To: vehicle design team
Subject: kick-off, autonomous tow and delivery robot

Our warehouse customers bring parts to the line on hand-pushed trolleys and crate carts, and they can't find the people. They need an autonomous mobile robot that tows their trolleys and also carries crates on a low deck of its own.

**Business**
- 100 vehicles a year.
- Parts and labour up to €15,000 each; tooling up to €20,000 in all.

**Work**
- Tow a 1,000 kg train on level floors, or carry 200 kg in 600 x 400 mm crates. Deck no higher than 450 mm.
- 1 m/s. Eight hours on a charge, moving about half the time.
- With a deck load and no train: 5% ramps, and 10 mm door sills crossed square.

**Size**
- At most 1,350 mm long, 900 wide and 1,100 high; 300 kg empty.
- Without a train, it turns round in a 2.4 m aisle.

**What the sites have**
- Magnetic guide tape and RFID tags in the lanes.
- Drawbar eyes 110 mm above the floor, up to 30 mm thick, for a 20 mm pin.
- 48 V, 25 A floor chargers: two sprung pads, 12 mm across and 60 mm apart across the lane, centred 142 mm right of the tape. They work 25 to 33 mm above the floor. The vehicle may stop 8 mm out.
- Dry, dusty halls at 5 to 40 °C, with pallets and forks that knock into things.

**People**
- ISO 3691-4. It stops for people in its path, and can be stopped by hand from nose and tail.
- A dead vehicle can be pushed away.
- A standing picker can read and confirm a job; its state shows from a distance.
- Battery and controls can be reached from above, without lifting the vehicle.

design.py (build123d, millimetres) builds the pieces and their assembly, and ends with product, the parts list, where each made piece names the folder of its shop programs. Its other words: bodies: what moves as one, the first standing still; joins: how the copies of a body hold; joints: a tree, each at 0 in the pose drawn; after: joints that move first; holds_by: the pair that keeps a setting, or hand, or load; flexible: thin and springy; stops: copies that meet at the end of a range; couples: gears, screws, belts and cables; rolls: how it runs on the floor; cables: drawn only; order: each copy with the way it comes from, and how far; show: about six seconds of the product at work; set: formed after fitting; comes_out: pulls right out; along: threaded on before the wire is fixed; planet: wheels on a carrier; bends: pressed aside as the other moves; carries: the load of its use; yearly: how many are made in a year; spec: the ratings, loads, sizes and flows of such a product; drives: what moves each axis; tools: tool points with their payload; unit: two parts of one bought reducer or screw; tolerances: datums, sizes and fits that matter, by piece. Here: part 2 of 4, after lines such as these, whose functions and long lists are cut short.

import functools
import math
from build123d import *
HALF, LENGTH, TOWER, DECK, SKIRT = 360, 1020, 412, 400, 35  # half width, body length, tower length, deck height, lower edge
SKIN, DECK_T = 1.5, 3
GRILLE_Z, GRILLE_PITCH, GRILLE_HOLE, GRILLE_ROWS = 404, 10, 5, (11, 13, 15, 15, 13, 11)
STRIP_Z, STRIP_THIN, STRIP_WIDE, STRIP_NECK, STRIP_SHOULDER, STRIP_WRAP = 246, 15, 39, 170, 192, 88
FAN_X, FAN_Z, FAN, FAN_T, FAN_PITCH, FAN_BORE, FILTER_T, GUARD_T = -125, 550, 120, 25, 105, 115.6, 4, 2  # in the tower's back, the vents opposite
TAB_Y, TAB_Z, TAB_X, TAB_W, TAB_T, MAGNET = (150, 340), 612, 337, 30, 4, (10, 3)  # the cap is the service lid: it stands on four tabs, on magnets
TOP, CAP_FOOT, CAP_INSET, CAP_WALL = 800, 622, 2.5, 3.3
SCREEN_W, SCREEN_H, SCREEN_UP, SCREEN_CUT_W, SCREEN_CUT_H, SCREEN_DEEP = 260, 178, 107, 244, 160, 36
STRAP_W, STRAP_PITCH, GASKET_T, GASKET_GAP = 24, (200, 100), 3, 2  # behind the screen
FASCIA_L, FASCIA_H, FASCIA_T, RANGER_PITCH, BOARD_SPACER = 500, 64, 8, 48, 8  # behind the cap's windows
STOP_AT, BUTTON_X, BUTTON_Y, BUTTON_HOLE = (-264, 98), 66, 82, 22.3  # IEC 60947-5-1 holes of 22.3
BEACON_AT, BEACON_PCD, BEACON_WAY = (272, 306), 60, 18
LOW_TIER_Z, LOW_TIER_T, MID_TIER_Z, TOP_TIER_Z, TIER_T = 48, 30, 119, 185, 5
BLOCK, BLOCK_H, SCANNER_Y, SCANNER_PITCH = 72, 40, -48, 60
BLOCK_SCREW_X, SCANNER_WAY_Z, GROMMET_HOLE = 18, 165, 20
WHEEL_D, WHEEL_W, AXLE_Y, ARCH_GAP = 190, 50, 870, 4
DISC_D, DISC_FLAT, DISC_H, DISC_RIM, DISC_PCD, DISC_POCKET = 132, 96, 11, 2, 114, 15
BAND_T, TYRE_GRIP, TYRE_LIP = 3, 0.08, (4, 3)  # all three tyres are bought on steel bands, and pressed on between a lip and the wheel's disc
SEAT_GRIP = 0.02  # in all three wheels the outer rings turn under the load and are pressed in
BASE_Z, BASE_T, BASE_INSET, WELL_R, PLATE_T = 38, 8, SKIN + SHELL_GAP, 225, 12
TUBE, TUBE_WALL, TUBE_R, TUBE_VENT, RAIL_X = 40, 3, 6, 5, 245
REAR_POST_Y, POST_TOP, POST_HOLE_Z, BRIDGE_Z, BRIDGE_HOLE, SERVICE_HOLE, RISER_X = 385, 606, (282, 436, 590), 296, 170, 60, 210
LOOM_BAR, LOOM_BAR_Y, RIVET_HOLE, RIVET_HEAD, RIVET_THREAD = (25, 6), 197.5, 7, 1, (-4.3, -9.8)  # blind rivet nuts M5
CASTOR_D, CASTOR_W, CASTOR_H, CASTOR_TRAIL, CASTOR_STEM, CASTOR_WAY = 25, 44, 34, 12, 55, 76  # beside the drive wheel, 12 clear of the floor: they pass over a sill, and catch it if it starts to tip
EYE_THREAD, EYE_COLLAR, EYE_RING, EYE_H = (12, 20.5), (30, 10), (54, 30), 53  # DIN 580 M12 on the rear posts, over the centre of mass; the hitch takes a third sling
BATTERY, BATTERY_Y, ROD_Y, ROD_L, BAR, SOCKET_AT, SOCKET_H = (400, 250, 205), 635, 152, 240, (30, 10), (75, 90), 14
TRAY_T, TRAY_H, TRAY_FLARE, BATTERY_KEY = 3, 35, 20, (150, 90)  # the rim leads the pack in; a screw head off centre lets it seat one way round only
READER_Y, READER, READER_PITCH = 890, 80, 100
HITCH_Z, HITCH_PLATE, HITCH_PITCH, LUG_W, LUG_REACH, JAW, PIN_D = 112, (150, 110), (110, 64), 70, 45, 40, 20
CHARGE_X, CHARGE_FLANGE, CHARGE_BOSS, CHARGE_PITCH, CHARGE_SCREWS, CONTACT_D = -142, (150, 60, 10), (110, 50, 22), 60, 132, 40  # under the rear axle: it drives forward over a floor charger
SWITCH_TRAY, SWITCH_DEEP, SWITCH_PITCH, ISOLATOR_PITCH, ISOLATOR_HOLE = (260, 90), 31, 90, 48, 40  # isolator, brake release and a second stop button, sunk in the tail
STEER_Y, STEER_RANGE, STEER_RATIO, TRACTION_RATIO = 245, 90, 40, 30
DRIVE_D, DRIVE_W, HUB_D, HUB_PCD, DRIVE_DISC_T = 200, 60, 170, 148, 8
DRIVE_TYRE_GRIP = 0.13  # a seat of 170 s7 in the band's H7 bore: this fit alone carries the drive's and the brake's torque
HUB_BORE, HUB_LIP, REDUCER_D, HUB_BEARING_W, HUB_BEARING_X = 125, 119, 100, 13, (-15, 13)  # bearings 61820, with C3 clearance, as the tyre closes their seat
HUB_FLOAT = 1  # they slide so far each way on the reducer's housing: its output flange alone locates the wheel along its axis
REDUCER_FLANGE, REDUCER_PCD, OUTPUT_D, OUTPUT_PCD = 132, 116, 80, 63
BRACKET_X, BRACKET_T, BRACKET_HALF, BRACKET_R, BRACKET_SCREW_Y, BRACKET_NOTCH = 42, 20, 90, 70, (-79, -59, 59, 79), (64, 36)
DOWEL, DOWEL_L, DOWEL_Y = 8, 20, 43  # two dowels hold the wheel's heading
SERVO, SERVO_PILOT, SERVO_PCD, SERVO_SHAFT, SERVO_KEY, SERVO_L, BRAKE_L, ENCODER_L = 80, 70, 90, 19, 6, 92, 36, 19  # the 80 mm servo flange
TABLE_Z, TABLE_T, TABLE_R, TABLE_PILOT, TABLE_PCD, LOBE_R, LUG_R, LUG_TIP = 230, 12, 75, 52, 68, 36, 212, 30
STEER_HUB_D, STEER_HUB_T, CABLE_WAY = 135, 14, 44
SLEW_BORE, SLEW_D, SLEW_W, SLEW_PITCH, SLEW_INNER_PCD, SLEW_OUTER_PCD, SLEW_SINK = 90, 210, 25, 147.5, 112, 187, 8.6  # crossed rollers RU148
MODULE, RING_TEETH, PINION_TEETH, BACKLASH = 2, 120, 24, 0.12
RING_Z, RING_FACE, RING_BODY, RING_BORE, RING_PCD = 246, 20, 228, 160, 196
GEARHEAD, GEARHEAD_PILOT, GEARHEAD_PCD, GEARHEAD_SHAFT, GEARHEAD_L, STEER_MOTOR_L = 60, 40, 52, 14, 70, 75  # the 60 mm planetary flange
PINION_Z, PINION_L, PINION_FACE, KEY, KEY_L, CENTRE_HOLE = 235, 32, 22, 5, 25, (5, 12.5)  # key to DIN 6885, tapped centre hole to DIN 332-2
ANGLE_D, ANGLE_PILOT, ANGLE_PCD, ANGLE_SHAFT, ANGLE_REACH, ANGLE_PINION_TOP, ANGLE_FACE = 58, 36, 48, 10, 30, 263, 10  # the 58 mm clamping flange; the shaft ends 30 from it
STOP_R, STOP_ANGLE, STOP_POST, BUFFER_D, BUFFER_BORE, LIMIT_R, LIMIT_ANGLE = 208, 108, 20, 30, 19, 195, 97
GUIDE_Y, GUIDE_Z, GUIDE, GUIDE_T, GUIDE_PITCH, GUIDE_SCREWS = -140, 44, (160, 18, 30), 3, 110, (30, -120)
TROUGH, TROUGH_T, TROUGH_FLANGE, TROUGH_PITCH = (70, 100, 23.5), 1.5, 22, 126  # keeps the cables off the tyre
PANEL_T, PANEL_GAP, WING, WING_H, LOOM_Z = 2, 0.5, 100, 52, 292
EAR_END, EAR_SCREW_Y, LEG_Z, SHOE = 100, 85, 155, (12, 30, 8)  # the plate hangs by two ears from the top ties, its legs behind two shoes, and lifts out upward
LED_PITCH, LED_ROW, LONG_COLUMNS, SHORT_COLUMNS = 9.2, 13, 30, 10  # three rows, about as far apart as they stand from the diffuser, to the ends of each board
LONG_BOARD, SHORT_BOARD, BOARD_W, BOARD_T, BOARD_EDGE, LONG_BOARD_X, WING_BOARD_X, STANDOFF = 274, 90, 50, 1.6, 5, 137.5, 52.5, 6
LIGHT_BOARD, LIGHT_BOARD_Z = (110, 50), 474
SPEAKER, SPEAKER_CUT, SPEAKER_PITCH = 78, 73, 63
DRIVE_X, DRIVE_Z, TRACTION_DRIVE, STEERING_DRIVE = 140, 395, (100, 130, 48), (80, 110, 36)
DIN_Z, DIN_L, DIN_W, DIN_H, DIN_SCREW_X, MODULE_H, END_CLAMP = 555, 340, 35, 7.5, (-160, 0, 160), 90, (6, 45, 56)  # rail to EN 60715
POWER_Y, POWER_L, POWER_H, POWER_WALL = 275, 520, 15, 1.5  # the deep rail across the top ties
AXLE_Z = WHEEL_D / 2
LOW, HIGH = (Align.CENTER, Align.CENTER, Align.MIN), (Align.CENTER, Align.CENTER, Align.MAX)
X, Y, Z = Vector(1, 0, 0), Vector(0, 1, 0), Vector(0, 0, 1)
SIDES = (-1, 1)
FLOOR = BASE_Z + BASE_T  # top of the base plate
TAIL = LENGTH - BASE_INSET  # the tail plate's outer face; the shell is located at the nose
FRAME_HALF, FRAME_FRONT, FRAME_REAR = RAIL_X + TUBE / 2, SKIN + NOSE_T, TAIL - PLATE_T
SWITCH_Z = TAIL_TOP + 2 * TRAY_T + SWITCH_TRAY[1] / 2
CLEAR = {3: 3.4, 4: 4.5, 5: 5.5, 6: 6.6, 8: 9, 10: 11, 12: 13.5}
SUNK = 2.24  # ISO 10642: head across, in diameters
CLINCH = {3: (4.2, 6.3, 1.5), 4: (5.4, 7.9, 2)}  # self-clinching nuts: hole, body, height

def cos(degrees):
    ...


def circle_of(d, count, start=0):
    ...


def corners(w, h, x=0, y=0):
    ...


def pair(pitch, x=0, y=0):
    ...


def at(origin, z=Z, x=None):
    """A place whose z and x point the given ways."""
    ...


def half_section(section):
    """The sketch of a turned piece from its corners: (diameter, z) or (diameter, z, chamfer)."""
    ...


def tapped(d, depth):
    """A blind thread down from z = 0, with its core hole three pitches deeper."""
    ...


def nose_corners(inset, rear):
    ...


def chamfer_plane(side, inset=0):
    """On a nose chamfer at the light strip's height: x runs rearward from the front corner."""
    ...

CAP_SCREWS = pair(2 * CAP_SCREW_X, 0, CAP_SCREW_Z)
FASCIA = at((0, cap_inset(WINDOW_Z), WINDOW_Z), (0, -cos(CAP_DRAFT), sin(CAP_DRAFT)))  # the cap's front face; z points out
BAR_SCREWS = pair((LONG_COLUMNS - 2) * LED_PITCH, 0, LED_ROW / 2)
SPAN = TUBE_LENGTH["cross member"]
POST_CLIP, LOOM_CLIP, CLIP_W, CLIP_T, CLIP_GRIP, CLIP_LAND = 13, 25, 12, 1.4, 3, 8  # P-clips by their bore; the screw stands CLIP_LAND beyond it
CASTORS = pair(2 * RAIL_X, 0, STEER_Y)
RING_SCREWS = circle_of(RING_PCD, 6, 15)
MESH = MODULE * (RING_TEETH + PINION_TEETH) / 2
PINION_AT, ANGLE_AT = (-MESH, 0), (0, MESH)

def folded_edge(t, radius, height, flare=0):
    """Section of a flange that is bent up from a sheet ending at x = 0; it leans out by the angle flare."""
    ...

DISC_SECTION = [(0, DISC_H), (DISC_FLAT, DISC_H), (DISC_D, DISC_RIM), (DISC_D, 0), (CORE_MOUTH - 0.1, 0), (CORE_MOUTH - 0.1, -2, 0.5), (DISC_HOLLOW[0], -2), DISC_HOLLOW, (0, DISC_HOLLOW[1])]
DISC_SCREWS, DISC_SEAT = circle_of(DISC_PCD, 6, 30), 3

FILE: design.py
def make_hub_disc():
    with BuildPart() as disc:
        revolve(half_section(DISC_SECTION), Axis.Z)
        with Locations(*[(x, y, DISC_H) for x, y in DISC_SCREWS]):
            CounterBoreHole(CLEAR[5] / 2, DISC_POCKET / 2, DISC_H - DISC_SEAT)
    return disc.part


# ================================================================ traction: z runs along the wheel's axis toward the motor

RIM = DRIVE_W / 2
HUB_SHOULDER, SERVO_Z = HUB_BEARING_X[1] + HUB_BEARING_W, BRACKET_X + BRACKET_T + 1
HUB_END, HUB_RECESS = RIM + TYRE_LIP[1], REDUCER_FLANGE + 8
HUB_SECTION = [(HUB_BORE - SEAT_GRIP, -RIM, 1), (HUB_D + DRIVE_TYRE_GRIP, -RIM, 1), (HUB_D + DRIVE_TYRE_GRIP, RIM), (HUB_D + TYRE_LIP[0], RIM), (HUB_D + TYRE_LIP[0], HUB_END, 0.5), (HUB_RECESS, HUB_END, 0.5), (HUB_RECESS, RIM),
               (HUB_LIP, RIM, 0.5), (HUB_LIP, HUB_SHOULDER), (HUB_BORE - SEAT_GRIP, HUB_SHOULDER)]
HUB_SPACER_L = HUB_BEARING_X[1] - HUB_BEARING_X[0] - HUB_BEARING_W
HUB_SPACER_SECTION = [(HUB_LIP, 0, 0.3), (HUB_BORE - 0.2, 0, 0.5), (HUB_BORE - 0.2, HUB_SPACER_L, 0.5), (HUB_LIP, HUB_SPACER_L, 0.3)]
DRIVE_DISC_SECTION = [(0, -RIM - DRIVE_DISC_T), (HUB_D + TYRE_LIP[0], -RIM - DRIVE_DISC_T, 1), (HUB_D + TYRE_LIP[0], -RIM, 0.3), (HUB_BORE - 0.1, -RIM), (HUB_BORE - 0.1, HUB_BEARING_X[0] - 0.2, 0.8),
                      (HUB_LIP, HUB_BEARING_X[0] - 0.2), (HUB_LIP, -RIM), (0, -RIM)]
HUB_SCREWS, OUTPUT_SCREWS, REDUCER_SCREWS, SERVO_SCREWS = circle_of(HUB_PCD, 8), circle_of(OUTPUT_PCD, 8), circle_of(REDUCER_PCD, 8, 22.5), circle_of(SERVO_PCD, 4, 45)
BRACKET_TOP, DOWEL_DEEP = TABLE_Z - DRIVE_D / 2, DOWEL_L / 2 + 5


def make_drive_hub():
    thread = tapped(6, 14)
    with BuildPart() as hub:
        revolve(half_section(HUB_SECTION), Axis.Z)
        with Locations(*[at((x, y, -RIM), -Z) for x, y in HUB_SCREWS]):
            add(thread, mode=Mode.SUBTRACT)
    return hub.part


def make_hub_spacer():
    with BuildPart() as spacer:
        revolve(half_section(HUB_SPACER_SECTION), Axis.Z)
    return spacer.part


def make_drive_disc():
    with BuildPart() as disc:
        revolve(half_section(DRIVE_DISC_SECTION), Axis.Z)
        with Locations(*HUB_SCREWS, *OUTPUT_SCREWS):
            Hole(CLEAR[6] / 2)
    return disc.part


def make_wheel_bracket():
    """About the wheel's axis, y up."""
    thread = tapped(10, 21)
    with BuildPart() as bracket:
        with BuildSketch() as side:
            Circle(BRACKET_R)
            Polygon((-BRACKET_R, 0), (BRACKET_R, 0), (BRACKET_HALF, BRACKET_TOP - 40), (BRACKET_HALF, BRACKET_TOP), (-BRACKET_HALF, BRACKET_TOP), (-BRACKET_HALF, BRACKET_TOP - 40), align=None)
            fillet(side.vertices().filter_by(lambda v: abs(v.Y) < 1), 80)
            with Locations((0, BRACKET_TOP)):
                RectangleRounded(BRACKET_NOTCH[0], 2 * BRACKET_NOTCH[1], 15, mode=Mode.SUBTRACT)
            Circle(REDUCER_D / 2, mode=Mode.SUBTRACT)
            with Locations(*REDUCER_SCREWS):
                Circle(CLEAR[6] / 2, mode=Mode.SUBTRACT)
        extrude(amount=BRACKET_T)
        with Locations(*[at((x, BRACKET_TOP, BRACKET_T / 2), Y) for x in BRACKET_SCREW_Y]):
            add(thread, mode=Mode.SUBTRACT)
        with Locations(*[at((s * DOWEL_Y, BRACKET_TOP, BRACKET_T / 2), Y) for s in SIDES]):
            Cylinder(DOWEL / 2, DOWEL_DEEP, align=HIGH, mode=Mode.SUBTRACT)
    return bracket.part


# ================================================================ steering: about its axis, z from the ground

TABLE_TOP = TABLE_Z + TABLE_T
SLEW_Z = TABLE_TOP + STEER_HUB_T
RING_TIP, PINION_TIP = MODULE * (RING_TEETH + 2), MODULE * (PINION_TEETH + 2)
SLEW_SEAT = SLEW_D + 0.02  # the middle of H7: the bearing slides in
RING_SECTION = [(SLEW_SEAT, RING_Z, 1), (RING_TIP, RING_Z), (RING_TIP, RING_Z + RING_FACE), (RING_BODY, RING_Z + RING_FACE), (RING_BODY, BRIDGE_Z, 1), (BRIDGE_HOLE - 0.5, BRIDGE_Z),
                (BRIDGE_HOLE - 0.5, BRIDGE_Z + 4, 1), (RING_BORE, BRIDGE_Z + 4, 1), (RING_BORE, SLEW_Z + SLEW_W, 0.5), (SLEW_SEAT, SLEW_Z + SLEW_W)]
STEER_HUB_SECTION = [(CABLE_WAY, TABLE_TOP - 5, 1), (TABLE_PILOT - 0.05, TABLE_TOP - 5, 0.8), (TABLE_PILOT - 0.05, TABLE_TOP), (STEER_HUB_D, TABLE_TOP, 0.5), (STEER_HUB_D, SLEW_Z, 0.5),
                     (SLEW_BORE - 0.02, SLEW_Z), (SLEW_BORE - 0.02, SLEW_Z + 6, 1), (CABLE_WAY, SLEW_Z + 6, 2)]
PINION_SECTION = [(GEARHEAD_SHAFT, 0, 0.5), (28, 0, 0.5), (28, PINION_L - PINION_FACE), (PINION_TIP, PINION_L - PINION_FACE), (PINION_TIP, PINION_L), (GEARHEAD_SHAFT, PINION_L, 0.5)]
ANGLE_PINION_SECTION = [(ANGLE_SHAFT, 0, 0.5), (PINION_TIP, 0), (PINION_TIP, ANGLE_FACE), (22, ANGLE_FACE), (22, 2 * ANGLE_FACE, 0.5), (ANGLE_SHAFT, 2 * ANGLE_FACE, 0.5)]
END_PLATE_T = 4
END_PLATE_HOLE = CLEAR[CENTRE_HOLE[0]]
END_PLATE_SECTION = [(END_PLATE_HOLE, 0), (22, 0), (22, END_PLATE_T, 0.5), (END_PLATE_HOLE, END_PLATE_T)]
STOP_L = BRIDGE_Z - TABLE_Z + 4
STOP_SECTION = [(0, 0), (STOP_POST, 0, 0.5), (STOP_POST, -STOP_L), (BUFFER_D - 4, -STOP_L, 0.5), (BUFFER_D - 4, -STOP_L - 4, 1), (0, -STOP_L - 4)]
KEYWAY = GEARHEAD_SHAFT / 2 + 2.3
TABLE_SCREWS, INNER_RING_SCREWS, OUTER_RING_SCREWS = circle_of(TABLE_PCD, 6, 30), circle_of(SLEW_INNER_PCD, 12), circle_of(SLEW_OUTER_PCD, 12)
BRACKET_SCREWS = [(BRACKET_X + BRACKET_T / 2, y) for y in BRACKET_SCREW_Y]
DOWELS = [(BRACKET_X + BRACKET_T / 2, s * DOWEL_Y) for s in SIDES]
GEARHEAD_SCREWS = [(PINION_AT[0] + x, y) for x, y in circle_of(GEARHEAD_PCD, 4, 45)]
ANGLE_SCREWS = [(x, ANGLE_AT[1] + y) for x, y in circle_of(ANGLE_PCD, 3, 90)]
GUIDE_BRACKET_SCREWS = [(s * GUIDE_SCREWS[0] / 2, GUIDE_SCREWS[1]) for s in SIDES]
TROUGH_SCREWS = [(0, s * TROUGH_PITCH / 2) for s in SIDES]
HEAD_SINK = 5.5  # heads under the pinions lie below the turntable's face


def tooth_gaps(teeth):
    """The gaps of a 20 degree involute spur gear, the first on +x."""
    pitch = MODULE * teeth / 2
    base, root, tip = pitch * cos(20), pitch - 1.25 * MODULE, pitch + MODULE + 0.2
    involute = lambda r: math.tan(math.acos(base / r)) - math.acos(base / r)
    half = lambda r: math.pi / 2 / teeth + BACKLASH / 2 / pitch + involute(max(r, base)) - involute(pitch)
    flank = [(r * math.cos(half(r)), r * math.sin(half(r))) for r in (root, max(base, root + 0.5), pitch, tip)]
    with BuildSketch() as gap:
        with BuildLine():
            Polyline((root, 0), flank[0], flank[1])
            ThreePointArc(*flank[1:])
            Polyline(flank[3], (tip + 1, 0))
            mirror(about=Plane.XZ)
        make_face()
    return Sketch([gap.face().rotate(Axis.Z, 360 * k / teeth) for k in range(teeth)])


def make_ring_gear():
    gaps = tooth_gaps(RING_TEETH)
    with BuildPart() as ring:
        revolve(half_section(RING_SECTION), Axis.Z)
        with Locations((0, 0, BRIDGE_Z)):
            with Locations(*OUTER_RING_SCREWS):
                Hole(8 / 2)
            with Locations(*RING_SCREWS):
                Hole(10 / 2)
        extrude(gaps.moved(Pos(0, 0, RING_Z)), RING_FACE, dir=Z, mode=Mode.SUBTRACT)
    return ring.part


def make_steering_pinion():
    gaps = tooth_gaps(PINION_TEETH)
    with BuildPart() as pinion:
        revolve(half_section(PINION_SECTION), Axis.Z)
        extrude(gaps, PINION_L, dir=Z, mode=Mode.SUBTRACT)
        Box(KEYWAY, KEY, PINION_L, align=(Align.MIN, Align.CENTER, Align.MIN), mode=Mode.SUBTRACT)
    return pinion.part


def make_pinion_end_plate():
    with BuildPart() as plate:
        revolve(half_section(END_PLATE_SECTION), Axis.Z)
    return plate.part


def make_encoder_pinion():
    gaps = tooth_gaps(PINION_TEETH)
    with BuildPart() as pinion:
        revolve(half_section(ANGLE_PINION_SECTION), Axis.Z)
        extrude(gaps, ANGLE_FACE, dir=Z, mode=Mode.SUBTRACT)
        with Locations(at((0, 0, 1.5 * ANGLE_FACE), X)):
            Cylinder(4 / 2, 15, align=LOW, mode=Mode.SUBTRACT)
    return pinion.part


def make_steering_hub():
    with BuildPart() as hub:
        revolve(half_section(STEER_HUB_SECTION), Axis.Z)
        with Locations(*[at((x, y, TABLE_TOP), -Z) for x, y in INNER_RING_SCREWS]):
            CounterBoreHole(CLEAR[8] / 2, 14 / 2, SLEW_SINK, STEER_HUB_T)
        with Locations(*[(x, y, SLEW_Z) for x, y in TABLE_SCREWS]):
            Hole(8 / 2)
    return hub.part


def make_turntable():
    pad = BRACKET_X + BRACKET_T + 8
    with BuildPart() as table:
        with BuildSketch() as plan:
            Polygon((LUG_TIP / 2, -LUG_R), (LUG_TIP / 2, -LUG_R + 40), (pad, -BRACKET_HALF - 5), (pad, BRACKET_HALF + 5), (LOBE_R, MESH + LOBE_R), (-LOBE_R, MESH + LOBE_R), (-TABLE_R + 20, TABLE_R - 20),
                    (-MESH - LOBE_R, LOBE_R), (-MESH - LOBE_R, -LOBE_R), (-TABLE_R + 20, -TABLE_R + 20), (-LUG_TIP / 2 - 15, GUIDE_Y), (-LUG_TIP / 2, -LUG_R + 40), (-LUG_TIP / 2, -LUG_R), align=None)
            fillet(plan.vertices().filter_by(lambda v: v.Y > GUIDE_Y + 1), 25)
            with Locations(*TABLE_SCREWS):
                Circle(CLEAR[8] / 2, mode=Mode.SUBTRACT)
            with Locations(*BRACKET_SCREWS):
                Circle(CLEAR[10] / 2, mode=Mode.SUBTRACT)
            with Locations(*DOWELS):
                Circle(DOWEL / 2, mode=Mode.SUBTRACT)
            with Locations(*GUIDE_BRACKET_SCREWS):
                Circle(6 / 2, mode=Mode.SUBTRACT)
            with Locations(*TROUGH_SCREWS):
                Circle(5 / 2, mode=Mode.SUBTRACT)
            for centre, d in (((0, 0), TABLE_PILOT), (PINION_AT, GEARHEAD_PILOT), (ANGLE_AT, ANGLE_PILOT)):
                with Locations(centre):
                    Circle(d / 2, mode=Mode.SUBTRACT)
        extrude(amount=TABLE_T)
        with Locations(*[(x, y, TABLE_T) for x, y in GEARHEAD_SCREWS]):
            CounterBoreHole(CLEAR[5] / 2, 9.5 / 2, HEAD_SINK)
        with Locations(*[(x, y, TABLE_T) for x, y in ANGLE_SCREWS]):
            CounterBoreHole(CLEAR[4] / 2, 8 / 2, HEAD_SINK)
    return table.part


def make_stop_post():
    thread = tapped(10, 16)
    with BuildPart() as post:
        revolve(half_section(STOP_SECTION), Axis.Z)
        add(thread, mode=Mode.SUBTRACT)
    return post.part


def make_stop_buffer():
    with BuildPart() as buffer:
        Cylinder(BUFFER_D / 2, STOP_L, align=HIGH)
        Cylinder(BUFFER_BORE / 2, STOP_L, align=HIGH, mode=Mode.SUBTRACT)  # at its free size; it is stretched over its post
    return buffer.part


def make_guide_bracket():
    """Hangs under the turntable, whose underside is z = 0; aluminium, so that the sensor reads the tape alone."""
    drop, stem, foot, bend = TABLE_Z - GUIDE_Z, 56, GUIDE_PITCH + 24, 2 * GUIDE_T
    leg = folded_edge(GUIDE_T, GUIDE_T, drop)
    with BuildPart() as bracket:
        with BuildSketch(Plane((0, GUIDE_Y + bend, 0), x_dir=-Y, z_dir=X)):
            add(leg)
            Rectangle(26, GUIDE_T, align=(Align.MAX, Align.MIN))
        extrude(amount=stem / 2, both=True)
        with BuildSketch(Plane.XZ.shift_origin((0, 0, -drop)).offset(-GUIDE_Y)):
            RectangleRounded(foot, 24, 5)
            with GridLocations(GUIDE_PITCH, 0, 2, 1):
                Circle(CLEAR[4] / 2, mode=Mode.SUBTRACT)
        extrude(amount=-GUIDE_T)
        with Locations(*GUIDE_BRACKET_SCREWS):
            Cylinder(CLEAR[6] / 2, GUIDE_T, align=HIGH, mode=Mode.SUBTRACT)
    return bracket.part


def make_cable_trough():
    """Hangs under the turntable, whose underside is z = 0, open toward both motors."""
    (length, width, drop), t = TROUGH, TROUGH_T
    wall = folded_edge(t, t, drop - 2 * t)
    with BuildPart() as trough:
        with BuildSketch(Plane.YZ):
            with Locations((0, -drop)):
                Rectangle(width / 2 - 2 * t, t, align=Align.MIN)
            with Locations((width / 2 - 2 * t, -drop)):
                add(wall)
            with Locations(Location((width / 2 + t, 0), 180)):
                add(wall)
                Rectangle(TROUGH_FLANGE - t, t, align=(Align.MAX, Align.MIN))
            mirror(about=Plane.YZ)
        extrude(amount=length / 2, both=True)
        with Locations(*TROUGH_SCREWS):
            Hole(CLEAR[5] / 2)
    return trough.part


# ================================================================ electrical plate and boards

PANEL_BACK = FRAME_FRONT - PANEL_GAP
PANEL_FRONT = PANEL_BACK - PANEL_T
PANEL_Z, EAR_Z = STRIP_Z - WING_H / 2, POST_TOP + RIVET_HEAD
DRIVE_FEET = {s: corners(w - 20, h + 12, s * DRIVE_X, DRIVE_Z) for s, (w, h, _) in ((1, TRACTION_DRIVE), (-1, STEERING_DRIVE))}
GEAR_SCREWS = DRIVE_FEET[1] + DRIVE_FEET[-1] + [(x, DIN_Z) for x in DIN_SCREW_X]
SPEAKER_SCREWS = corners(SPEAKER_PITCH, SPEAKER_PITCH, 0, GRILLE_Z)
EAR_SCREWS, POWER_SCREWS = pair(2 * RAIL_X, 0, EAR_SCREW_Y), pair(2 * RAIL_X, 0, POWER_Y)
LIGHT_BOARD_HOLES = corners(LIGHT_BOARD[0] - 2 * BOARD_EDGE, LIGHT_BOARD[1] - 2 * BOARD_EDGE)
SHORT_BOARD_HOLES = pair((SHORT_COLUMNS - 2) * LED_PITCH, 0, LED_ROW / 2)


def on_front(x, z):
    return at((x, PANEL_FRONT, z), -Y)


def on_back(x, z):
    return at((x, PANEL_BACK, z), Y, -X)


# each board's place on the plate's face, and its holes
LONG_SEATS = [on_front(s * LONG_BOARD_X, STRIP_Z) for s in SIDES]
WING_SEATS = [chamfer_plane(s, PANEL_FRONT).location * Location((WING_BOARD_X, 0, 0), (0, 0, 90 - 90 * s)) for s in SIDES]
LIGHT_SEAT = on_back(0, LIGHT_BOARD_Z)
STANDOFFS = [seat * Pos(x, y, 0) for seats, holes in ((LONG_SEATS, BAR_SCREWS), (WING_SEATS, SHORT_BOARD_HOLES), ([LIGHT_SEAT], LIGHT_BOARD_HOLES)) for seat in seats for x, y in holes]


def make_electrical_plate():
    ear, knee = folded_edge(PANEL_T, PANEL_T, EAR_END - PANEL_FRONT), EAR_Z - PANEL_T
    with BuildSketch(Plane.XY.offset(PANEL_Z)) as plan:
        for inset, mode in ((PANEL_FRONT, Mode.ADD), (PANEL_BACK, Mode.SUBTRACT)):
            with BuildSketch(mode=mode) as face:
                Polygon(*nose_corners(inset, TOWER + inset), align=None)
                fillet(face.vertices().group_by(Axis.Y)[0], PANEL_BACK + PANEL_T - inset)
    with BuildPart() as plate:
        extrude(plan.sketch, WING_H, dir=Z)
        for side in SIDES:
            split(bisect_by=Plane(chamfer_plane(side).from_local_coords((WING, 0, 0)), z_dir=chamfer_plane(side).x_dir), keep=Keep.BOTTOM)
        with BuildSketch(Plane.XZ.offset(-PANEL_FRONT)):
            with Locations((0, PANEL_Z)):
                Rectangle(2 * FRAME_HALF, knee - 4 * PANEL_T - PANEL_Z, align=(Align.CENTER, Align.MIN))
            with Locations(*pair(2 * RAIL_X, 0, LEG_Z)):
                Rectangle(TUBE, knee - LEG_Z, align=(Align.CENTER, Align.MIN))
        extrude(amount=-PANEL_T)
        with BuildSketch(*[Plane((x, PANEL_FRONT, knee), x_dir=Z, z_dir=-X) for x, _ in EAR_SCREWS]):
            add(ear)
        extrude(amount=TUBE / 2, both=True)
        with Locations(*[(x, y, EAR_Z) for x, y in EAR_SCREWS]):
            Cylinder(CLEAR[6] / 2, PANEL_T, align=LOW, mode=Mode.SUBTRACT)
        with BuildSketch(Plane.XZ.offset(-PANEL_FRONT)):
            for places, d in ((SPEAKER_SCREWS, CLINCH[3][0]), (GEAR_SCREWS, CLINCH[4][0]), ([(0, GRILLE_Z)], SPEAKER_CUT), ([(0, LOOM_Z)], GROMMET_HOLE)):
                with Locations(*places):
                    Circle(d / 2)
        extrude(amount=-PANEL_T, mode=Mode.SUBTRACT)
        with Locations(*STANDOFFS):
            Cylinder(4.2 / 2, PANEL_T, align=HIGH, mode=Mode.SUBTRACT)
    return plate.part


def bare_board(length, width, holes):
    with BuildPart() as board:
        with BuildSketch():
            Rectangle(length, width)
            with Locations(*holes):
                Circle(1.6, mode=Mode.SUBTRACT)
        extrude(amount=BOARD_T)
    return board.part


def make_long_led_board():
    return bare_board(LONG_BOARD, BOARD_W, BAR_SCREWS)


def make_short_led_board():
    return bare_board(SHORT_BOARD, BOARD_W, SHORT_BOARD_HOLES)


def make_light_board():
    return bare_board(*LIGHT_BOARD, LIGHT_BOARD_HOLES)


# ================================================================ bought: fasteners, bearings, clips

HEAD_D = {"cap": {4: 7, 5: 8.5, 6: 10, 8: 13, 10: 16, 12: 18}, "button": {4: 7.6, 5: 9.5, 6: 10.5}, "pan": {2.9: 5.5, 3: 5.6, 4.8: 9.1}}
HEX_KEY = {4: 3, 5: 4, 6: 5, 8: 6, 10: 8, 12: 10}
NUT_H = 6.8  # ISO 4032, M8
LOCK_NUT = {8: (13, NUT_H, 9.2), 10: (16, 8.4, 11.4), 16: (24, 10.5, 16)}  # across flats, hexagon's height, whole height


@functools.cache
def turned(*section):
    with BuildPart() as part:
        revolve(half_section(section), Axis.Z)
    return part.part


def sleeve(bore, outer, low, high):
    return turned((bore, low), (outer, low), (outer, high), (bore, high))


@functools.cache
def screw(kind, d, length):
    head = HEAD_D[kind][d] if kind in HEAD_D else SUNK * d
    shape = {"cap": [(head, 0), (head, d, d / 12), (0, d)], "button": [(head, 0), (head, 0.1 * d), (0.8 * head, 0.38 * d), (0.45 * head, 0.55 * d), (0, 0.55 * d)],
             "pan": [(head, 0), (head, 0.4 * d), (0.6 * head, 0.8 * d), (0, 0.8 * d)], "sunk": [(head, 0), (0, 0)], "set": [(0, 0)]}[kind]
    top = shape[-1][1]
    with BuildPart() as part:
        revolve(half_section([(0, -length), (d, -length, d / 10), (d, (d - head) / 2 if kind == "sunk" else 0), *shape]), Axis.Z)
        with BuildSketch(Plane.XY.offset(top)):
            if kind == "pan":
                Rectangle(d, d / 4)
                Rectangle(d / 4, d)
            else:
                RegularPolygon((HEX_KEY[d] if kind == "cap" else d / 2 if kind == "set" else 0.62 * d) / 2, 6, major_radius=False)
        extrude(amount=-0.4 * d, mode=Mode.SUBTRACT)
    return part.part


def hex_nut(d, flats, height):
    with BuildPart() as nut:
        with BuildSketch():
            RegularPolygon(flats / 2, 6, major_radius=False)
            Circle(d / 2, mode=Mode.SUBTRACT)
        extrude(amount=height)
    return nut.part


def grommet(panel):
    with BuildPart() as ring:
        with Locations((0, 0, 1), (0, 0, -panel - 1)):
            Cylinder(GROMMET_HOLE / 2 + 2.5, 2)
        fillet(ring.edges().filter_by(GeomType.CIRCLE), 0.8)
        Cylinder(GROMMET_HOLE / 2, panel, align=HIGH)
        Hole(15 / 2)
    return ring.part


def lock_nut(d):
    flats, low, high = LOCK_NUT[d]
    hexagon = hex_nut(d, flats, low)
    with BuildPart() as nut:
        add(hexagon)
        revolve(half_section([(d, low), (0.94 * flats, low), (0.94 * flats, high, 0.11 * d), (d, high)]), Axis.Z)
    return nut.part


def clinch_nut(d):
    hole, body, height = CLINCH[d]
    return turned((d, -0.9), (hole, -0.9), (hole, 0), (body, 0), (body, height), (d, height))


def make_rivet_nut():
    """As set: its neck has folded to a collar behind the tube's wall."""
    start, end = RIVET_THREAD
    return turned((5.6, RIVET_HEAD), (10, RIVET_HEAD), (10, 0), (RIVET_HOLE, 0), (RIVET_HOLE, -TUBE_WALL), (9.5, -TUBE_WALL), (9.5, start), (6.9, start), (6.9, end, 0.4), (5, end), (5, start), (5.6, start))


TERMINAL_PALM, TERMINAL_FLAT, TERMINAL_END, TERMINAL_TUBE = (12.5, 2), 8, 22, (6.8, 9)


def make_ring_terminal():
    """About its stud; the wire leaves along +x."""
    (palm, t), (tube, barrel) = TERMINAL_PALM, TERMINAL_TUBE
    with BuildPart() as lug:
        with BuildSketch():
            Circle(palm / 2)
            Rectangle(TERMINAL_FLAT, palm, align=(Align.MIN, Align.CENTER))
            Circle(8.4 / 2, mode=Mode.SUBTRACT)
        extrude(amount=t)
        for x, w, h, r in ((TERMINAL_FLAT, palm, t, 0.4), (TERMINAL_END - barrel, tube, tube, tube / 2 - 0.02)):
            with BuildSketch(Plane.YZ.offset(x)):
                with Locations((0, h / 2)):
                    RectangleRounded(w, h, r)
        loft()
        with BuildSketch(Plane.YZ.offset(TERMINAL_END - barrel)):
            with Locations((0, tube / 2)):
                Circle(tube / 2)
                Circle(tube / 2 - 1, mode=Mode.SUBTRACT)
        extrude(amount=barrel)
    return lug.part


def make_eye_bolt():
    (d, length), (collar, rise), (outer, inner) = EYE_THREAD, EYE_COLLAR, EYE_RING
    with BuildPart() as bolt:
        revolve(half_section([(0, -length), (d, -length, 1), (d, 0), (collar, 0), (collar, 0.45 * rise), (d / 2, rise), (0, rise)]), Axis.Z)
        with Locations(at((0, 0, EYE_H - outer / 2), Y)):
            Torus((outer + inner) / 4, (outer - inner) / 4)
    return bolt.part


R_CLIP_D, R_CLIP_L = 4, 78
R_CLIP_GRIP, R_CLIP_LOOP, R_CLIP_BEND = (PIN_D + R_CLIP_D) / 2 + 0.05, 2.4 * R_CLIP_D, 2 * R_CLIP_D  # radii of the wire's middle
R_CLIP_KNEE = (math.sqrt((R_CLIP_GRIP + R_CLIP_BEND) ** 2 - (3.2 * R_CLIP_D) ** 2), 3.2 * R_CLIP_D)  # centre of the bends before and behind the pin
R_CLIP_BACK = -R_CLIP_KNEE[0] - math.sqrt((R_CLIP_BEND + R_CLIP_LOOP) ** 2 - (R_CLIP_KNEE[1] - R_CLIP_LOOP) ** 2)


def make_r_clip():
    """The straight leg lies along x in the pin's cross hole; the other leg springs over the pin."""
    (x, y), back, loop, bend = R_CLIP_KNEE, R_CLIP_BACK, R_CLIP_LOOP, R_CLIP_BEND
    f, g, tip = loop / (loop + bend), R_CLIP_GRIP / (R_CLIP_GRIP + bend), R_CLIP_L + back - loop - R_CLIP_D / 2
    with BuildPart() as clip:
        with BuildLine() as wire:
            leg = Line((tip, 0), (back, 0))
            for end in ((back + f * (-x - back), loop + f * (y - loop)), (-g * x, g * y), (g * x, g * y), (x + 0.77 * bend, y - 0.64 * bend)):
                leg = TangentArc(leg @ 1, end, tangent=leg % 1)
        with BuildSketch(Plane((tip, 0, 0), z_dir=-X)):
            Circle(R_CLIP_D / 2)
        sweep(path=wire.line)
        chamfer(clip.faces().filter_by(Plane.YZ).sort_by(Axis.X)[-1].edges(), 0.2 * R_CLIP_D)
    return clip.part


def tread(d, bore, width):
    """The polyurethane of a press-on tyre, down from z = 0."""
    with BuildPart() as tyre:
        Cylinder(d / 2, width, align=HIGH)
        fillet(tyre.edges().filter_by(GeomType.CIRCLE), 5)
        Hole(bore / 2 + BAND_T)
    return tyre.part


def band(bore, width):
    return turned((bore, -width, 0.5), (bore + 2 * BAND_T, -width), (bore + 2 * BAND_T, 0), (bore, 0, 0.5))


CASTOR_AXLE, CASTOR_WEB, CASTOR_RACE = (0, CASTOR_TRAIL, CASTOR_D / 2 - CASTOR_H), 14, 30


def make_castor_stem():
    return turned((0, CASTOR_STEM), (10, CASTOR_STEM, 1), (10, 0), (CASTOR_RACE, 0), (CASTOR_RACE, -3, 0.5), (8, -3), (8, -9), (10, -9), (10, -11), (0, -11))

def make_castor_fork():
    """A web between the two wheels, under the lower race."""
    with BuildPart() as fork:
        with BuildSketch(Plane.YZ):
            with Locations(CASTOR_AXLE[1:]):
                Circle(9)
            with Locations((0, -11)):
                Rectangle(24, 7)
            make_hull()
        extrude(amount=CASTOR_WEB / 2, both=True)
        revolve(half_section([(0, -3.1), (CASTOR_RACE, -3.1), (CASTOR_RACE, -7.5), (0, -7.5)]), Axis.Z)
        revolve(half_section([(0, 0), (8.2, 0), (8.2, -8.9), (10.4, -8.9), (10.4, -11.2), (0, -11.2)]), Axis.Z, mode=Mode.SUBTRACT)
        with Locations(at(CASTOR_AXLE, X)):
            Hole(8.1 / 2)
    return fork.part


def make_castor_wheels():
    """Both wheels and their axle as one"""
    inner, outer = CASTOR_WEB / 2 + 0.2, CASTOR_W / 2
    return turned((0, -outer), (CASTOR_D, -outer, 1.5), (CASTOR_D, -inner, 1), (8, -inner), (8, inner), (CASTOR_D, inner, 1), (CASTOR_D, outer, 1.5), (0, outer))


def race(bore, outer, width, pitch, ball, inner):
    with BuildPart() as ring:
        with BuildSketch(Plane.XZ):
            low, high = (bore / 2, pitch / 2 - ball / 3) if inner else (pitch / 2 + ball / 3, outer / 2)
            with Locations((low, 0)):
                Rectangle(high - low, width, align=Align.MIN)
            with Locations((pitch / 2, width / 2)):
                Circle(ball / 2 + (0 if inner else 0.02), mode=Mode.ADD if inner else Mode.SUBTRACT)
        revolve(axis=Axis.Z)
    return ring.part


def make_slewing_outer_ring():
    ring = race(SLEW_BORE, SLEW_D, SLEW_W, SLEW_PITCH, 10, False)
    with BuildPart() as outer:
        add(ring)
        with Locations(*[at((x, y, 0), -Z) for x, y in OUTER_RING_SCREWS]):
            CounterBoreHole(CLEAR[8] / 2, 14 / 2, SLEW_SINK, SLEW_W)
    return outer.part


def make_slewing_inner_ring():
    ring = race(SLEW_BORE, SLEW_D, SLEW_W, SLEW_PITCH, 10, True)
    with BuildPart() as inner:
        add(ring)
        with Locations(*INNER_RING_SCREWS):
            Hole(8 / 2)
    return inner.part


def circlip(inner, outer, t, gap):
    with BuildPart() as clip:
        with BuildSketch():
            Circle(outer / 2)
            Circle(inner / 2, mode=Mode.SUBTRACT)
            Rectangle(gap, outer, align=(Align.CENTER, Align.MAX), mode=Mode.SUBTRACT)
        extrude(amount=t)
    return clip.part


def make_key():
    with BuildPart() as key:
        with BuildSketch():
            SlotOverall(KEY_L, KEY)
        extrude(amount=KEY)
    return key.part


def p_clip(bore):
    """Drawn closed; the cable runs along y above the origin, and the screw is at +x."""
    loop, bend, screw_x = (bore + CLIP_T) / 2, 1 + CLIP_T / 2, bore / 2 + CLIP_LAND
    middle, upper, end = loop + CLIP_T / 2, CLIP_GRIP - CLIP_T / 2, screw_x + CLIP_W / 2
    fall = math.degrees(math.asin((middle - upper - bend) / (loop + bend)))
    with BuildPart() as clip:
        with BuildLine(Plane.XZ) as path:
            Line((end, CLIP_T / 2), (0, CLIP_T / 2))
            CenterArc((0, middle), loop, -90, -270 - fall)
            CenterArc(((loop + bend) * cos(fall), upper + bend), bend, 180 - fall, 90 + fall)
            Line(((loop + bend) * cos(fall), upper), (end, upper))
        with BuildSketch(Plane((end, 0, CLIP_T / 2), x_dir=Y, z_dir=-X)):
            Rectangle(CLIP_W, CLIP_T)
        sweep(path=path.line)
        with Locations((screw_x, 0)):
            Cylinder(5.3 / 2, 10, mode=Mode.SUBTRACT)
        fillet(clip.edges().filter_by(Axis.Z).group_by(Axis.X)[-1], 0.4 * CLIP_W)
    return clip.part


# ================================================================ bought: motors and gearing

OUTPUT_BACK, SUN_D, COUPLING_END = -RIM + 4, 20, SERVO_Z - 6
SERVO_END = SERVO_Z + SERVO_L
SOCKET_Z = (SERVO_Z + 40, SERVO_END + BRAKE_L / 2, SERVO_END + BRAKE_L + ENCODER_L / 2)  # power, brake, encoder


def make_reducer_housing():
    groove, shoulder = HUB_BEARING_X[0] - HUB_FLOAT, HUB_SHOULDER + HUB_FLOAT  # the groove is for a spiral ring, 100 x 2
    with BuildPart() as housing:
        revolve(half_section([(OUTPUT_D + 0.4, OUTPUT_BACK), (REDUCER_D, OUTPUT_BACK, 1), (REDUCER_D, groove - 2.15), (96.5, groove - 2.15), (96.5, groove), (REDUCER_D, groove), (REDUCER_D, shoulder),
                              (106, shoulder), (106, RIM + 2), (REDUCER_FLANGE, RIM + 2), (REDUCER_FLANGE, BRACKET_X), (REDUCER_D - 0.04, BRACKET_X), (REDUCER_D - 0.04, SERVO_Z, 0.8),
                              (SERVO_PILOT, SERVO_Z, 0.5), (SERVO_PILOT, SERVO_Z - 4), (30, SERVO_Z - 4), (30, COUPLING_END + 0.2), (44, COUPLING_END + 0.2), (44, 24), (88, 24), (88, OUTPUT_BACK + 4), (OUTPUT_D + 0.4, OUTPUT_BACK + 4)]), Axis.Z)
        with Locations(*REDUCER_SCREWS):
            Hole(6 / 2)
        with Locations(*[(x, y, SERVO_Z) for x, y in SERVO_SCREWS]):
            Cylinder(5 / 2, 13, align=HIGH, mode=Mode.SUBTRACT)
    return housing.part


def make_reducer_output():
    with BuildPart() as carrier:
        revolve(half_section([(0, -RIM), (OUTPUT_D, -RIM), (OUTPUT_D, OUTPUT_BACK + 4.2), (87, OUTPUT_BACK + 4.2), (87, 23.8), (SUN_D + 0.4, 23.8), (SUN_D + 0.4, -5), (0, -5)]), Axis.Z)
        with Locations(*[(x, y, -RIM) for x, y in OUTPUT_SCREWS]):
            Cylinder(6 / 2, 15, align=LOW, mode=Mode.SUBTRACT)
    return carrier.part


def make_reducer_input():
    """The sun shaft, with the keyed bore that takes the motor's shaft."""
    with BuildPart() as sun:
        revolve(half_section([(0, -4.8), (SUN_D, -4.8), (SUN_D, 24.2), (40, 24.2), (40, COUPLING_END), (SERVO_SHAFT, COUPLING_END, 0.5), (SERVO_SHAFT, 27), (0, 27)]), Axis.Z)
        with Locations((0, 0, COUPLING_END)):
            Box(SERVO_SHAFT / 2 + 2.8, SERVO_KEY, COUPLING_END - 27, align=(Align.MIN, Align.CENTER, Align.MAX), mode=Mode.SUBTRACT)
    return sun.part


def servo_case(side, low, high, flute):
    with BuildPart() as case:
        with BuildSketch(Plane.XY.offset(low)) as section:
            Rectangle(side, side)
            chamfer(section.vertices(), flute)
        extrude(amount=high - low)
    return case.part


def make_traction_stator():
    case = servo_case(SERVO, SERVO_Z + 10, SERVO_END, 24)
    with BuildPart() as stator:
        add(case)
        with BuildSketch(Plane.XY.offset(SERVO_Z)):
            RectangleRounded(SERVO, SERVO, 8)
            with Locations(*SERVO_SCREWS):
                Circle(3, mode=Mode.SUBTRACT)
        extrude(amount=10)
        with Locations((0, 0, SERVO_Z)):
            Cylinder(SERVO_PILOT / 2 - 0.01, 3, align=HIGH)
        with Locations((0, SERVO / 2, SOCKET_Z[0])):
            Box(28, 28, 24)
        Hole(SERVO_SHAFT / 2 + 0.1)
        with Locations((0, 0, SERVO_Z + 14)):
            Cylinder(24.5, SERVO_L - 22, align=LOW, mode=Mode.SUBTRACT)
    return stator.part


def make_traction_rotor():
    core, end = (SERVO_Z + 14.2, SERVO_END - 8.2), SERVO_END + BRAKE_L
    with BuildPart() as rotor:
        revolve(half_section([(0, SERVO_Z - 35), (SERVO_SHAFT, SERVO_Z - 35, 0.8), (SERVO_SHAFT, core[0]), (48, core[0]), (48, core[1]), (14, core[1]), (14, end - 4), (8, end - 4), (8, end + 10), (0, end + 10)]), Axis.Z)
        with BuildSketch(Plane.YZ.shift_origin((0, 0, SERVO_Z - 20))):
            SlotOverall(25, SERVO_KEY, rotation=90)  # sold with its key fitted
        extrude(amount=SERVO_SHAFT / 2 + 2.5)
    return rotor.part


def make_traction_brake():
    with BuildPart() as brake:
        revolve(half_section([(14.4, SERVO_END), (76, SERVO_END), (76, SERVO_END + BRAKE_L, 3), (14.4, SERVO_END + BRAKE_L)]), Axis.Z)
        with Locations((0, SERVO / 2, SOCKET_Z[1])):
            Box(18, 16, 16)
    return brake.part


def make_traction_encoder():
    low = SERVO_END + BRAKE_L
    with BuildPart() as encoder:
        revolve(half_section([(8.4, low), (60, low), (60, low + ENCODER_L, 2), (0, low + ENCODER_L), (0, low + 11), (8.4, low + 11)]), Axis.Z)
        with Locations((0, 32, SOCKET_Z[2])):
            Box(16, 16, 14)
    return encoder.part


SHAFT_STEP, SHAFT_END, STEER_MOTOR_END = PINION_Z - TABLE_Z, PINION_Z - TABLE_Z + PINION_L - 1, -GEARHEAD_L - STEER_MOTOR_L
KEY_AT = at((GEARHEAD_SHAFT / 2 - 3, 0, (SHAFT_STEP + SHAFT_END) / 2), X, Z)


def make_gearhead_housing():
    with BuildPart() as housing:
        revolve(half_section([(20.2, 3), (GEARHEAD_PILOT - 0.02, 3, 0.5), (GEARHEAD_PILOT - 0.02, 0), (GEARHEAD, 0, 1), (GEARHEAD, -GEARHEAD_L), (12, -GEARHEAD_L), (12, -60), (44, -60), (44, -14), (20.2, -14)]), Axis.Z)
        with Locations(*circle_of(GEARHEAD_PCD, 4, 45)):
            Cylinder(5 / 2, 12, align=HIGH, mode=Mode.SUBTRACT)
    return housing.part


def make_gearhead_shaft():
    key, (d, deep) = make_key(), CENTRE_HOLE
    with BuildPart() as shaft:
        revolve(half_section([(0, SHAFT_END - deep), (d, SHAFT_END - deep), (d, SHAFT_END), (GEARHEAD_SHAFT - 0.01, SHAFT_END, 0.5), (GEARHEAD_SHAFT - 0.01, SHAFT_STEP), (20, SHAFT_STEP), (20, -14.2), (43, -14.2),
                              (43, -59.8), (10.4, -59.8), (10.4, -35), (0, -35)]), Axis.Z)
        with Locations(KEY_AT):
            add(key, mode=Mode.SUBTRACT)
    return shaft.part


def make_steering_stator():
    case = servo_case(GEARHEAD, STEER_MOTOR_END, -GEARHEAD_L, 10)
    with BuildPart() as stator:
        add(case)
        with Locations((GEARHEAD / 2, 0, -GEARHEAD_L - 25)):
            Box(24, 22, 20)
        Hole(5.1)
        with Locations((0, 0, STEER_MOTOR_END + 8)):
            Cylinder(17.5, STEER_MOTOR_L - 20, align=LOW, mode=Mode.SUBTRACT)
    return stator.part


def make_steering_rotor():
    core = (STEER_MOTOR_END + 8.2, -GEARHEAD_L - 12.2)
    return turned((0, STEER_MOTOR_END - 10), (10, STEER_MOTOR_END - 10), (10, core[0]), (34, core[0]), (34, core[1]), (10, core[1]), (10, -35.2), (0, -35.2))


def make_steering_encoder():
    top = STEER_MOTOR_END
    with BuildPart() as encoder:
        revolve(half_section([(10.4, top), (52, top), (52, top - ENCODER_L, 2), (0, top - ENCODER_L), (0, top - 11), (10.4, top - 11)]), Axis.Z)
        with Locations((28, 0, top - ENCODER_L / 2)):
            Box(16, 16, 14)
    return encoder.part


ANGLE_SET_Z, ANGLE_FLAT = ANGLE_PINION_TOP - 1.5 * ANGLE_FACE - TABLE_Z, ANGLE_SHAFT / 2 - 1


def make_angle_encoder():
    with BuildPart() as case:
        revolve(half_section([(ANGLE_SHAFT + 0.1, 10), (ANGLE_PILOT - 0.02, 10, 0.5), (ANGLE_PILOT - 0.02, 0), (ANGLE_D, 0), (ANGLE_D, -45, 2), (0, -45), (0, -24), (31, -24), (31, -18), (ANGLE_SHAFT + 0.1, -18)]), Axis.Z)
        with Locations(*circle_of(ANGLE_PCD, 3, 90)):
            Cylinder(4 / 2, 12, align=HIGH, mode=Mode.SUBTRACT)
        with Locations(at((-ANGLE_D / 2 + 2, 0, -28), -X)):
            Cylinder(7, 14, align=LOW)
    return case.part


def make_angle_shaft():
    with BuildPart() as shaft:
        revolve(half_section([(0, -23.8), (30, -23.8), (30, -18.2), (ANGLE_SHAFT - 0.02, -18.2), (ANGLE_SHAFT - 0.02, ANGLE_REACH, 0.5), (0, ANGLE_REACH)]), Axis.Z)
        with Locations((ANGLE_FLAT, 0, ANGLE_REACH)):
            Box(3, ANGLE_SHAFT, 18, align=(Align.MIN, Align.CENTER, Align.MAX), mode=Mode.SUBTRACT)
    return shaft.part


# ================================================================ bought: sensors, switches, control gear


def case(size, radius, holes=(), d=0, depth=0):
    """A rounded housing standing on z = 0, with holes up from below."""
    with BuildPart() as body:
        with BuildSketch():
            RectangleRounded(*size[:2], radius)
        extrude(amount=size[2])
        for x, y in holes:
            with Locations((x, y)):
                Cylinder(d / 2, depth or size[2], align=LOW, mode=Mode.SUBTRACT)
    return body.part


def flanged_case(flange, size, holes, d):
    foot = case(flange, 4, holes, d)
    with BuildPart() as unit:
        add(foot)
        Box(*size, align=LOW)
        chamfer(unit.faces().sort_by(Axis.Z)[-1].edges(), 1.5)
    return unit.part


def servo_drive(size):
    w, h, deep = size
    body = flanged_case((w, h + 24, 4), (w, h, deep - 6), corners(w - 20, h + 12), CLEAR[4])
    with BuildPart() as drive:
        add(body)
        with Locations((0, 0, deep - 6)):
            with GridLocations(0, 30, 1, 3):
                Box(w - 30, 14, 6, align=LOW)  # keyed plugs: motor, feedback, inputs
    return drive.part


def rail_module(width, depth, height=MODULE_H):
    with BuildPart() as module:
        with BuildSketch(Plane.YZ):
            half, shoulder, edge = height / 2, max(depth - 18, 40), DIN_W / 2
            catch = [(edge, DIN_H), (edge, DIN_H - 1), (edge - 0.6, DIN_H - 1), (edge + 0.5, 2), (edge + 1.6, 2), (edge + 1.6, 24), (edge + 3, 24), (edge + 3, 2)]
            Polygon(*catch, (half, 2), (half, shoulder), (half - 16, shoulder), (half - 16, depth), (0, depth), (0, DIN_H), align=None)
            mirror(about=Plane.YZ)
        extrude(amount=width / 2, both=True)
    return module.part


def din_rail(length, height, wall, screws, d):
    with BuildPart() as rail:
        with BuildSketch(Plane.YZ):
            Polygon((0, 0), (13.5, 0), (13.5, height - 1), (DIN_W / 2, height - 1), (DIN_W / 2, height), (13.5 - wall, height), (13.5 - wall, wall), (0, wall), align=None)
            mirror(about=Plane.YZ)
        extrude(amount=length / 2, both=True)
        with Locations(*[(x, 0) for x in screws]):
            Hole(d / 2)
    return rail.part


def make_speaker():
    frame = case((SPEAKER, SPEAKER, 1), 7, corners(SPEAKER_PITCH, SPEAKER_PITCH), 4)
    with BuildPart() as speaker:
        add(frame)
        revolve(half_section([(0, 0), (SPEAKER_CUT - 2, 0), (54, -20), (50, -20), (50, -34, 1), (0, -34)]), Axis.Z)
        revolve(half_section([(0, 1), (SPEAKER_CUT - 7, 1), (20, -14), (0, -10)]), Axis.Z, mode=Mode.SUBTRACT)
    return speaker.part


SOCKETS = {name: (i * SOCKET_AT[0], j * SOCKET_AT[1]) for name, i, j in (("power", 1, 1), ("bus", -1, -1), ("charge", -1, 1))}  # on top, under the hatch


def make_battery():
    w, d, h = BATTERY
    with BuildPart() as pack:
        Box(w, d, h, align=LOW)
        fillet(pack.edges().filter_by(Axis.Z), 8)
        with BuildSketch(*[Plane.YZ.shift_origin((0, 0, h)).offset(s * 140) for s in SIDES]):
            RectangleRounded(130, 70, 14)
            RectangleRounded(110, 52, 6, mode=Mode.SUBTRACT)
        extrude(amount=9, both=True)
        with Locations(*[(x, y, h) for x, y in SOCKETS.values()]):
            Box(56, 28, SOCKET_H, align=LOW)
        with Locations(BATTERY_KEY):
            Cylinder(15, 12, align=LOW, mode=Mode.SUBTRACT)
    return pack.part


SCANNER_D, SCANNER_TAPER, SCANNER_H, SCANNER_FOOT = 56, 8, 58, 5


def make_scanner():
    foot = case((BLOCK + 2, BLOCK + 2, SCANNER_FOOT), 6, corners(SCANNER_PITCH, SCANNER_PITCH), CLEAR[4])
    with BuildPart() as scanner:
        add(foot)
        fillet(scanner.faces().sort_by(Axis.Z)[-1].outer_wire().edges(), 2)
        revolve(half_section([(0, SCANNER_FOOT), (SCANNER_D + SCANNER_TAPER, SCANNER_FOOT), (SCANNER_D, SCANNER_H, 2), (0, SCANNER_H)]), Axis.Z)
    return scanner.part


def make_screen():
    bezel = case((SCREEN_W, SCREEN_H, 2.5), 7)
    with BuildPart() as screen:
        add(bezel)
        chamfer(screen.faces().sort_by(Axis.Z)[-1].edges(), 1.5)
        with BuildSketch():
            RectangleRounded(SCREEN_CUT_W - 1, SCREEN_CUT_H - 1, 6)
        extrude(amount=-SCREEN_DEEP)
        with BuildSketch(Plane.XY.offset(1.5)):
            RectangleRounded(SCREEN_CUT_W, SCREEN_CUT_H, 3)
        extrude(amount=1, mode=Mode.SUBTRACT)
        with Locations(*[(x, y, -SCREEN_DEEP) for x, y in corners(*STRAP_PITCH)]):
            Cylinder(4 / 2, 9, align=LOW, mode=Mode.SUBTRACT)
    return screen.part


def make_screen_gasket():
    """At its free thickness; the bezel squeezes it by a third."""
    with BuildPart() as gasket:
        with BuildSketch():
            RectangleRounded(SCREEN_W - 2, SCREEN_H - 2, 6)
            RectangleRounded(SCREEN_CUT_W + 2, SCREEN_CUT_H + 2, 6, mode=Mode.SUBTRACT)
        extrude(amount=GASKET_T)
    return gasket.part


BARREL, BARREL_END, STOP_PLATE, STOP_COLLAR, STOP_TRAVEL = 22, -50, 2, 7, 4  # M22 x 1.5


def make_stop_button():
    return turned((0, BARREL_END), (BARREL - 2, BARREL_END), (BARREL - 2, -16), (BARREL, -16), (BARREL, STOP_PLATE), (28, STOP_PLATE), (28, STOP_COLLAR, 0.5), (16.2, STOP_COLLAR), (16.2, 4), (18.2, 4), (18.2, -6), (0, -6))


def make_stop_head():
    under = STOP_COLLAR + STOP_TRAVEL
    with BuildPart() as head:
        revolve(half_section([(0, 0), (18, 0), (18, 4), (16, 4), (16, under), (28, under), (42, under + 6), (42, under + 15), (0, under + 15)]), Axis.Z)
        fillet(head.edges().filter_by(GeomType.CIRCLE).group_by(SortBy.RADIUS)[-1], 2)
    return head.part


def make_push_button():
    return turned((0, BARREL_END), (BARREL - 2, BARREL_END), (BARREL - 2, -16), (BARREL, -16), (BARREL, 0), (38, 0), (38, 1.5, 0.8), (18.2, 1.5), (18.2, -8), (0, -8))


def make_release_switch():
    return turned((0, BARREL_END), (BARREL - 2, BARREL_END), (BARREL - 2, -16), (BARREL, -16), (BARREL, 0), (30, 0), (30, 9, 1.5), (16.2, 9), (16.2, 6), (18.2, 6), (18.2, 2), (0, 2))


def make_release_lever():
    with BuildPart() as lever:
        revolve(half_section([(0, 2.1), (18, 2.1), (18, 5.9), (16, 5.9), (16, 9.2), (24, 9.2), (24, 12), (0, 12)]), Axis.Z)
        with BuildSketch(Plane.XY.offset(12)):
            SlotOverall(28, 7, rotation=90)
        extrude(amount=12)
    return lever.part


BEACON_FOOT, BEACON_STEP, BEACON_TIERS, BEACON_D, BEACON_RIM = 12, 22, (53, 88, 147, 160), 60, 58


def make_beacon_foot():
    with BuildPart() as foot:
        revolve(half_section([(0, 0), (88, 0), (88, BEACON_FOOT, 1.5), (40, BEACON_FOOT), (40, BEACON_STEP), (46, BEACON_STEP, 1), (46, BEACON_TIERS[0] - 12),
                              (BEACON_RIM, BEACON_TIERS[0] - 12, 1), (BEACON_RIM, BEACON_TIERS[0]), (0, BEACON_TIERS[0])]), Axis.Z)
        with Locations(*circle_of(BEACON_PCD, 3, 90)):
            Cylinder(4 / 2, 8, align=LOW, mode=Mode.SUBTRACT)
    return foot.part


def make_fan_frame():
    flange = case((FAN, FAN, 4), 6, corners(FAN_PITCH, FAN_PITCH), 4.3)
    with BuildPart() as frame:
        with Locations((0, 0, 0), (0, 0, FAN_T - 4)):
            add(flange)
        Cylinder(FAN / 2 - 0.2, FAN_T, align=LOW)
        Hole(FAN_BORE / 2)
        with Locations((0, 0, FAN_T)):
            Cylinder(21, 3.4, align=HIGH)
            Box(FAN - 2, 4.4, 3.4, align=HIGH)
            Box(4.4, FAN - 2, 3.4, align=HIGH)
    return frame.part


def make_fan_rotor():
    with BuildPart() as rotor:
        with Locations((0, 0, 1)):
            Cylinder(21, FAN_T - 4.4, align=LOW)
        with Locations(*[Rot(0, 0, 360 * k / 7) * Location((36, 0, 10.5), (40, 0, 0)) for k in range(7)]):
            Box(38, 22, 1.4)
    return rotor.part


def fan_grille(side, t):
    frame = case((side, side, t), 6, corners(FAN_PITCH, FAN_PITCH), CLEAR[5])
    with BuildPart() as guard:
        add(frame)
        with BuildSketch():
            with GridLocations(8, 0, 13, 1):
                Rectangle(5.5, FAN)
            Circle(FAN_BORE / 2, mode=Mode.INTERSECT)
        extrude(amount=t, mode=Mode.SUBTRACT)
    return guard.part


def make_isolator():
    body = case((64, 64, 50), 6, corners(ISOLATOR_PITCH, ISOLATOR_PITCH), 4, 10)
    with BuildPart() as switch:
        add(body)
        revolve(half_section([(0, 0), (12.2, 0), (12.2, 15.9), (18.2, 15.9), (18.2, 20), (0, 20)]), Axis.Z, mode=Mode.SUBTRACT)
    return switch.part


def make_isolator_knob():
    with BuildPart() as knob:
        revolve(half_section([(0, 20), (18, 20), (18, 16), (12, 16), (12, 0), (38, 0), (38, -8, 1), (0, -8)]), Axis.Z)
        with BuildSketch():
            SlotOverall(36, 10, rotation=90)
        extrude(amount=-24)
    return knob.part


# ================================================================ places

STEER = Pos(0, STEER_Y, 0)
HUB = at((0, STEER_Y, DRIVE_D / 2), X)
WHEELS = [at((s * HALF, AXLE_Y, AXLE_Z), X * s) for s in SIDES]  # right, left
GEARMOTOR, ANGLE = STEER * Pos(*PINION_AT, TABLE_Z), STEER * Pos(*ANGLE_AT, TABLE_Z)
PINION, ANGLE_PINION = GEARMOTOR * Rot(0, 0, 180 / PINION_TEETH), ANGLE * Rot(0, 0, 90 + 180 / PINION_TEETH)
GUIDE_AT = at((0, STEER_Y + GUIDE_Y, GUIDE_Z), -Y)
FAN_AT = at((FAN_X, TOWER - SKIN, FAN_Z), -Y)
SWITCHES = at((0, TAIL - SWITCH_DEEP, SWITCH_Z), Y, -X)
ISOLATOR, RELEASE, REAR_STOP = SWITCHES * Location((-SWITCH_PITCH, 0, 0), (0, 180, 0)), SWITCHES * Pos(0, 0, TRAY_T), SWITCHES * Pos(SWITCH_PITCH, 0, TRAY_T)
BEHIND = FASCIA * Location((0, 0, -CAP_WALL - FASCIA_T), (0, 180, 0))  # the fascia's back; z points into the cap
STOP, BEACON = Pos(*STOP_AT, TOP), Pos(*BEACON_AT, TOP)
STOPS, BUTTONS = (STOP, REAR_STOP), [Pos(s * BUTTON_X, BUTTON_Y, TOP) for s in SIDES]
CAP_LUGS = [at((x, TOWER - SKIN, z), Z, Y) for x, z in CAP_SCREWS]
TABS = [Location((s * TAB_X, y, TAB_Z), (0, 0, 90 - 90 * s)) for s in SIDES for y in TAB_Y]
CLIPS = [at((s * (SPAN / 2 - RIVET_HEAD), REAR_POST_Y, z), -X * s, Y) for s, heights in zip(SIDES, (POST_HOLE_Z[:2], POST_HOLE_Z[1:])) for z in heights]
RIVET_NUTS = [Pos(x, y, POST_TOP) for x, y in sorted(EAR_SCREWS + POWER_SCREWS)] + [place * Pos(0, 0, -RIVET_HEAD) for place in CLIPS]
LOOM = at((0, LOOM_BAR_Y, POST_TOP - LOOM_BAR[1]), -Z)
CHARGE = at((CHARGE_X, READER_Y, FLOOR + CHARGE_FLANGE[2]), -Z)
CONTACTS = [at(CHARGE.position + X * s * CHARGE_PITCH / 2, -Z, -Y) for s in SIDES]
CASTOR_SEATS = [Pos(x, y, FLOOR) for x, y in CASTORS]
BUMPER_DECK, BRIDGE_TOP, BATTERY_TOP = LOW_TIER_Z + LOW_TIER_T, BRIDGE_Z + PLATE_T, FLOOR + TRAY_T + BATTERY[2]
PIN_AT = (0, TAIL + PLATE_T + LUG_REACH, HITCH_Z + JAW / 2 + PLATE_T)
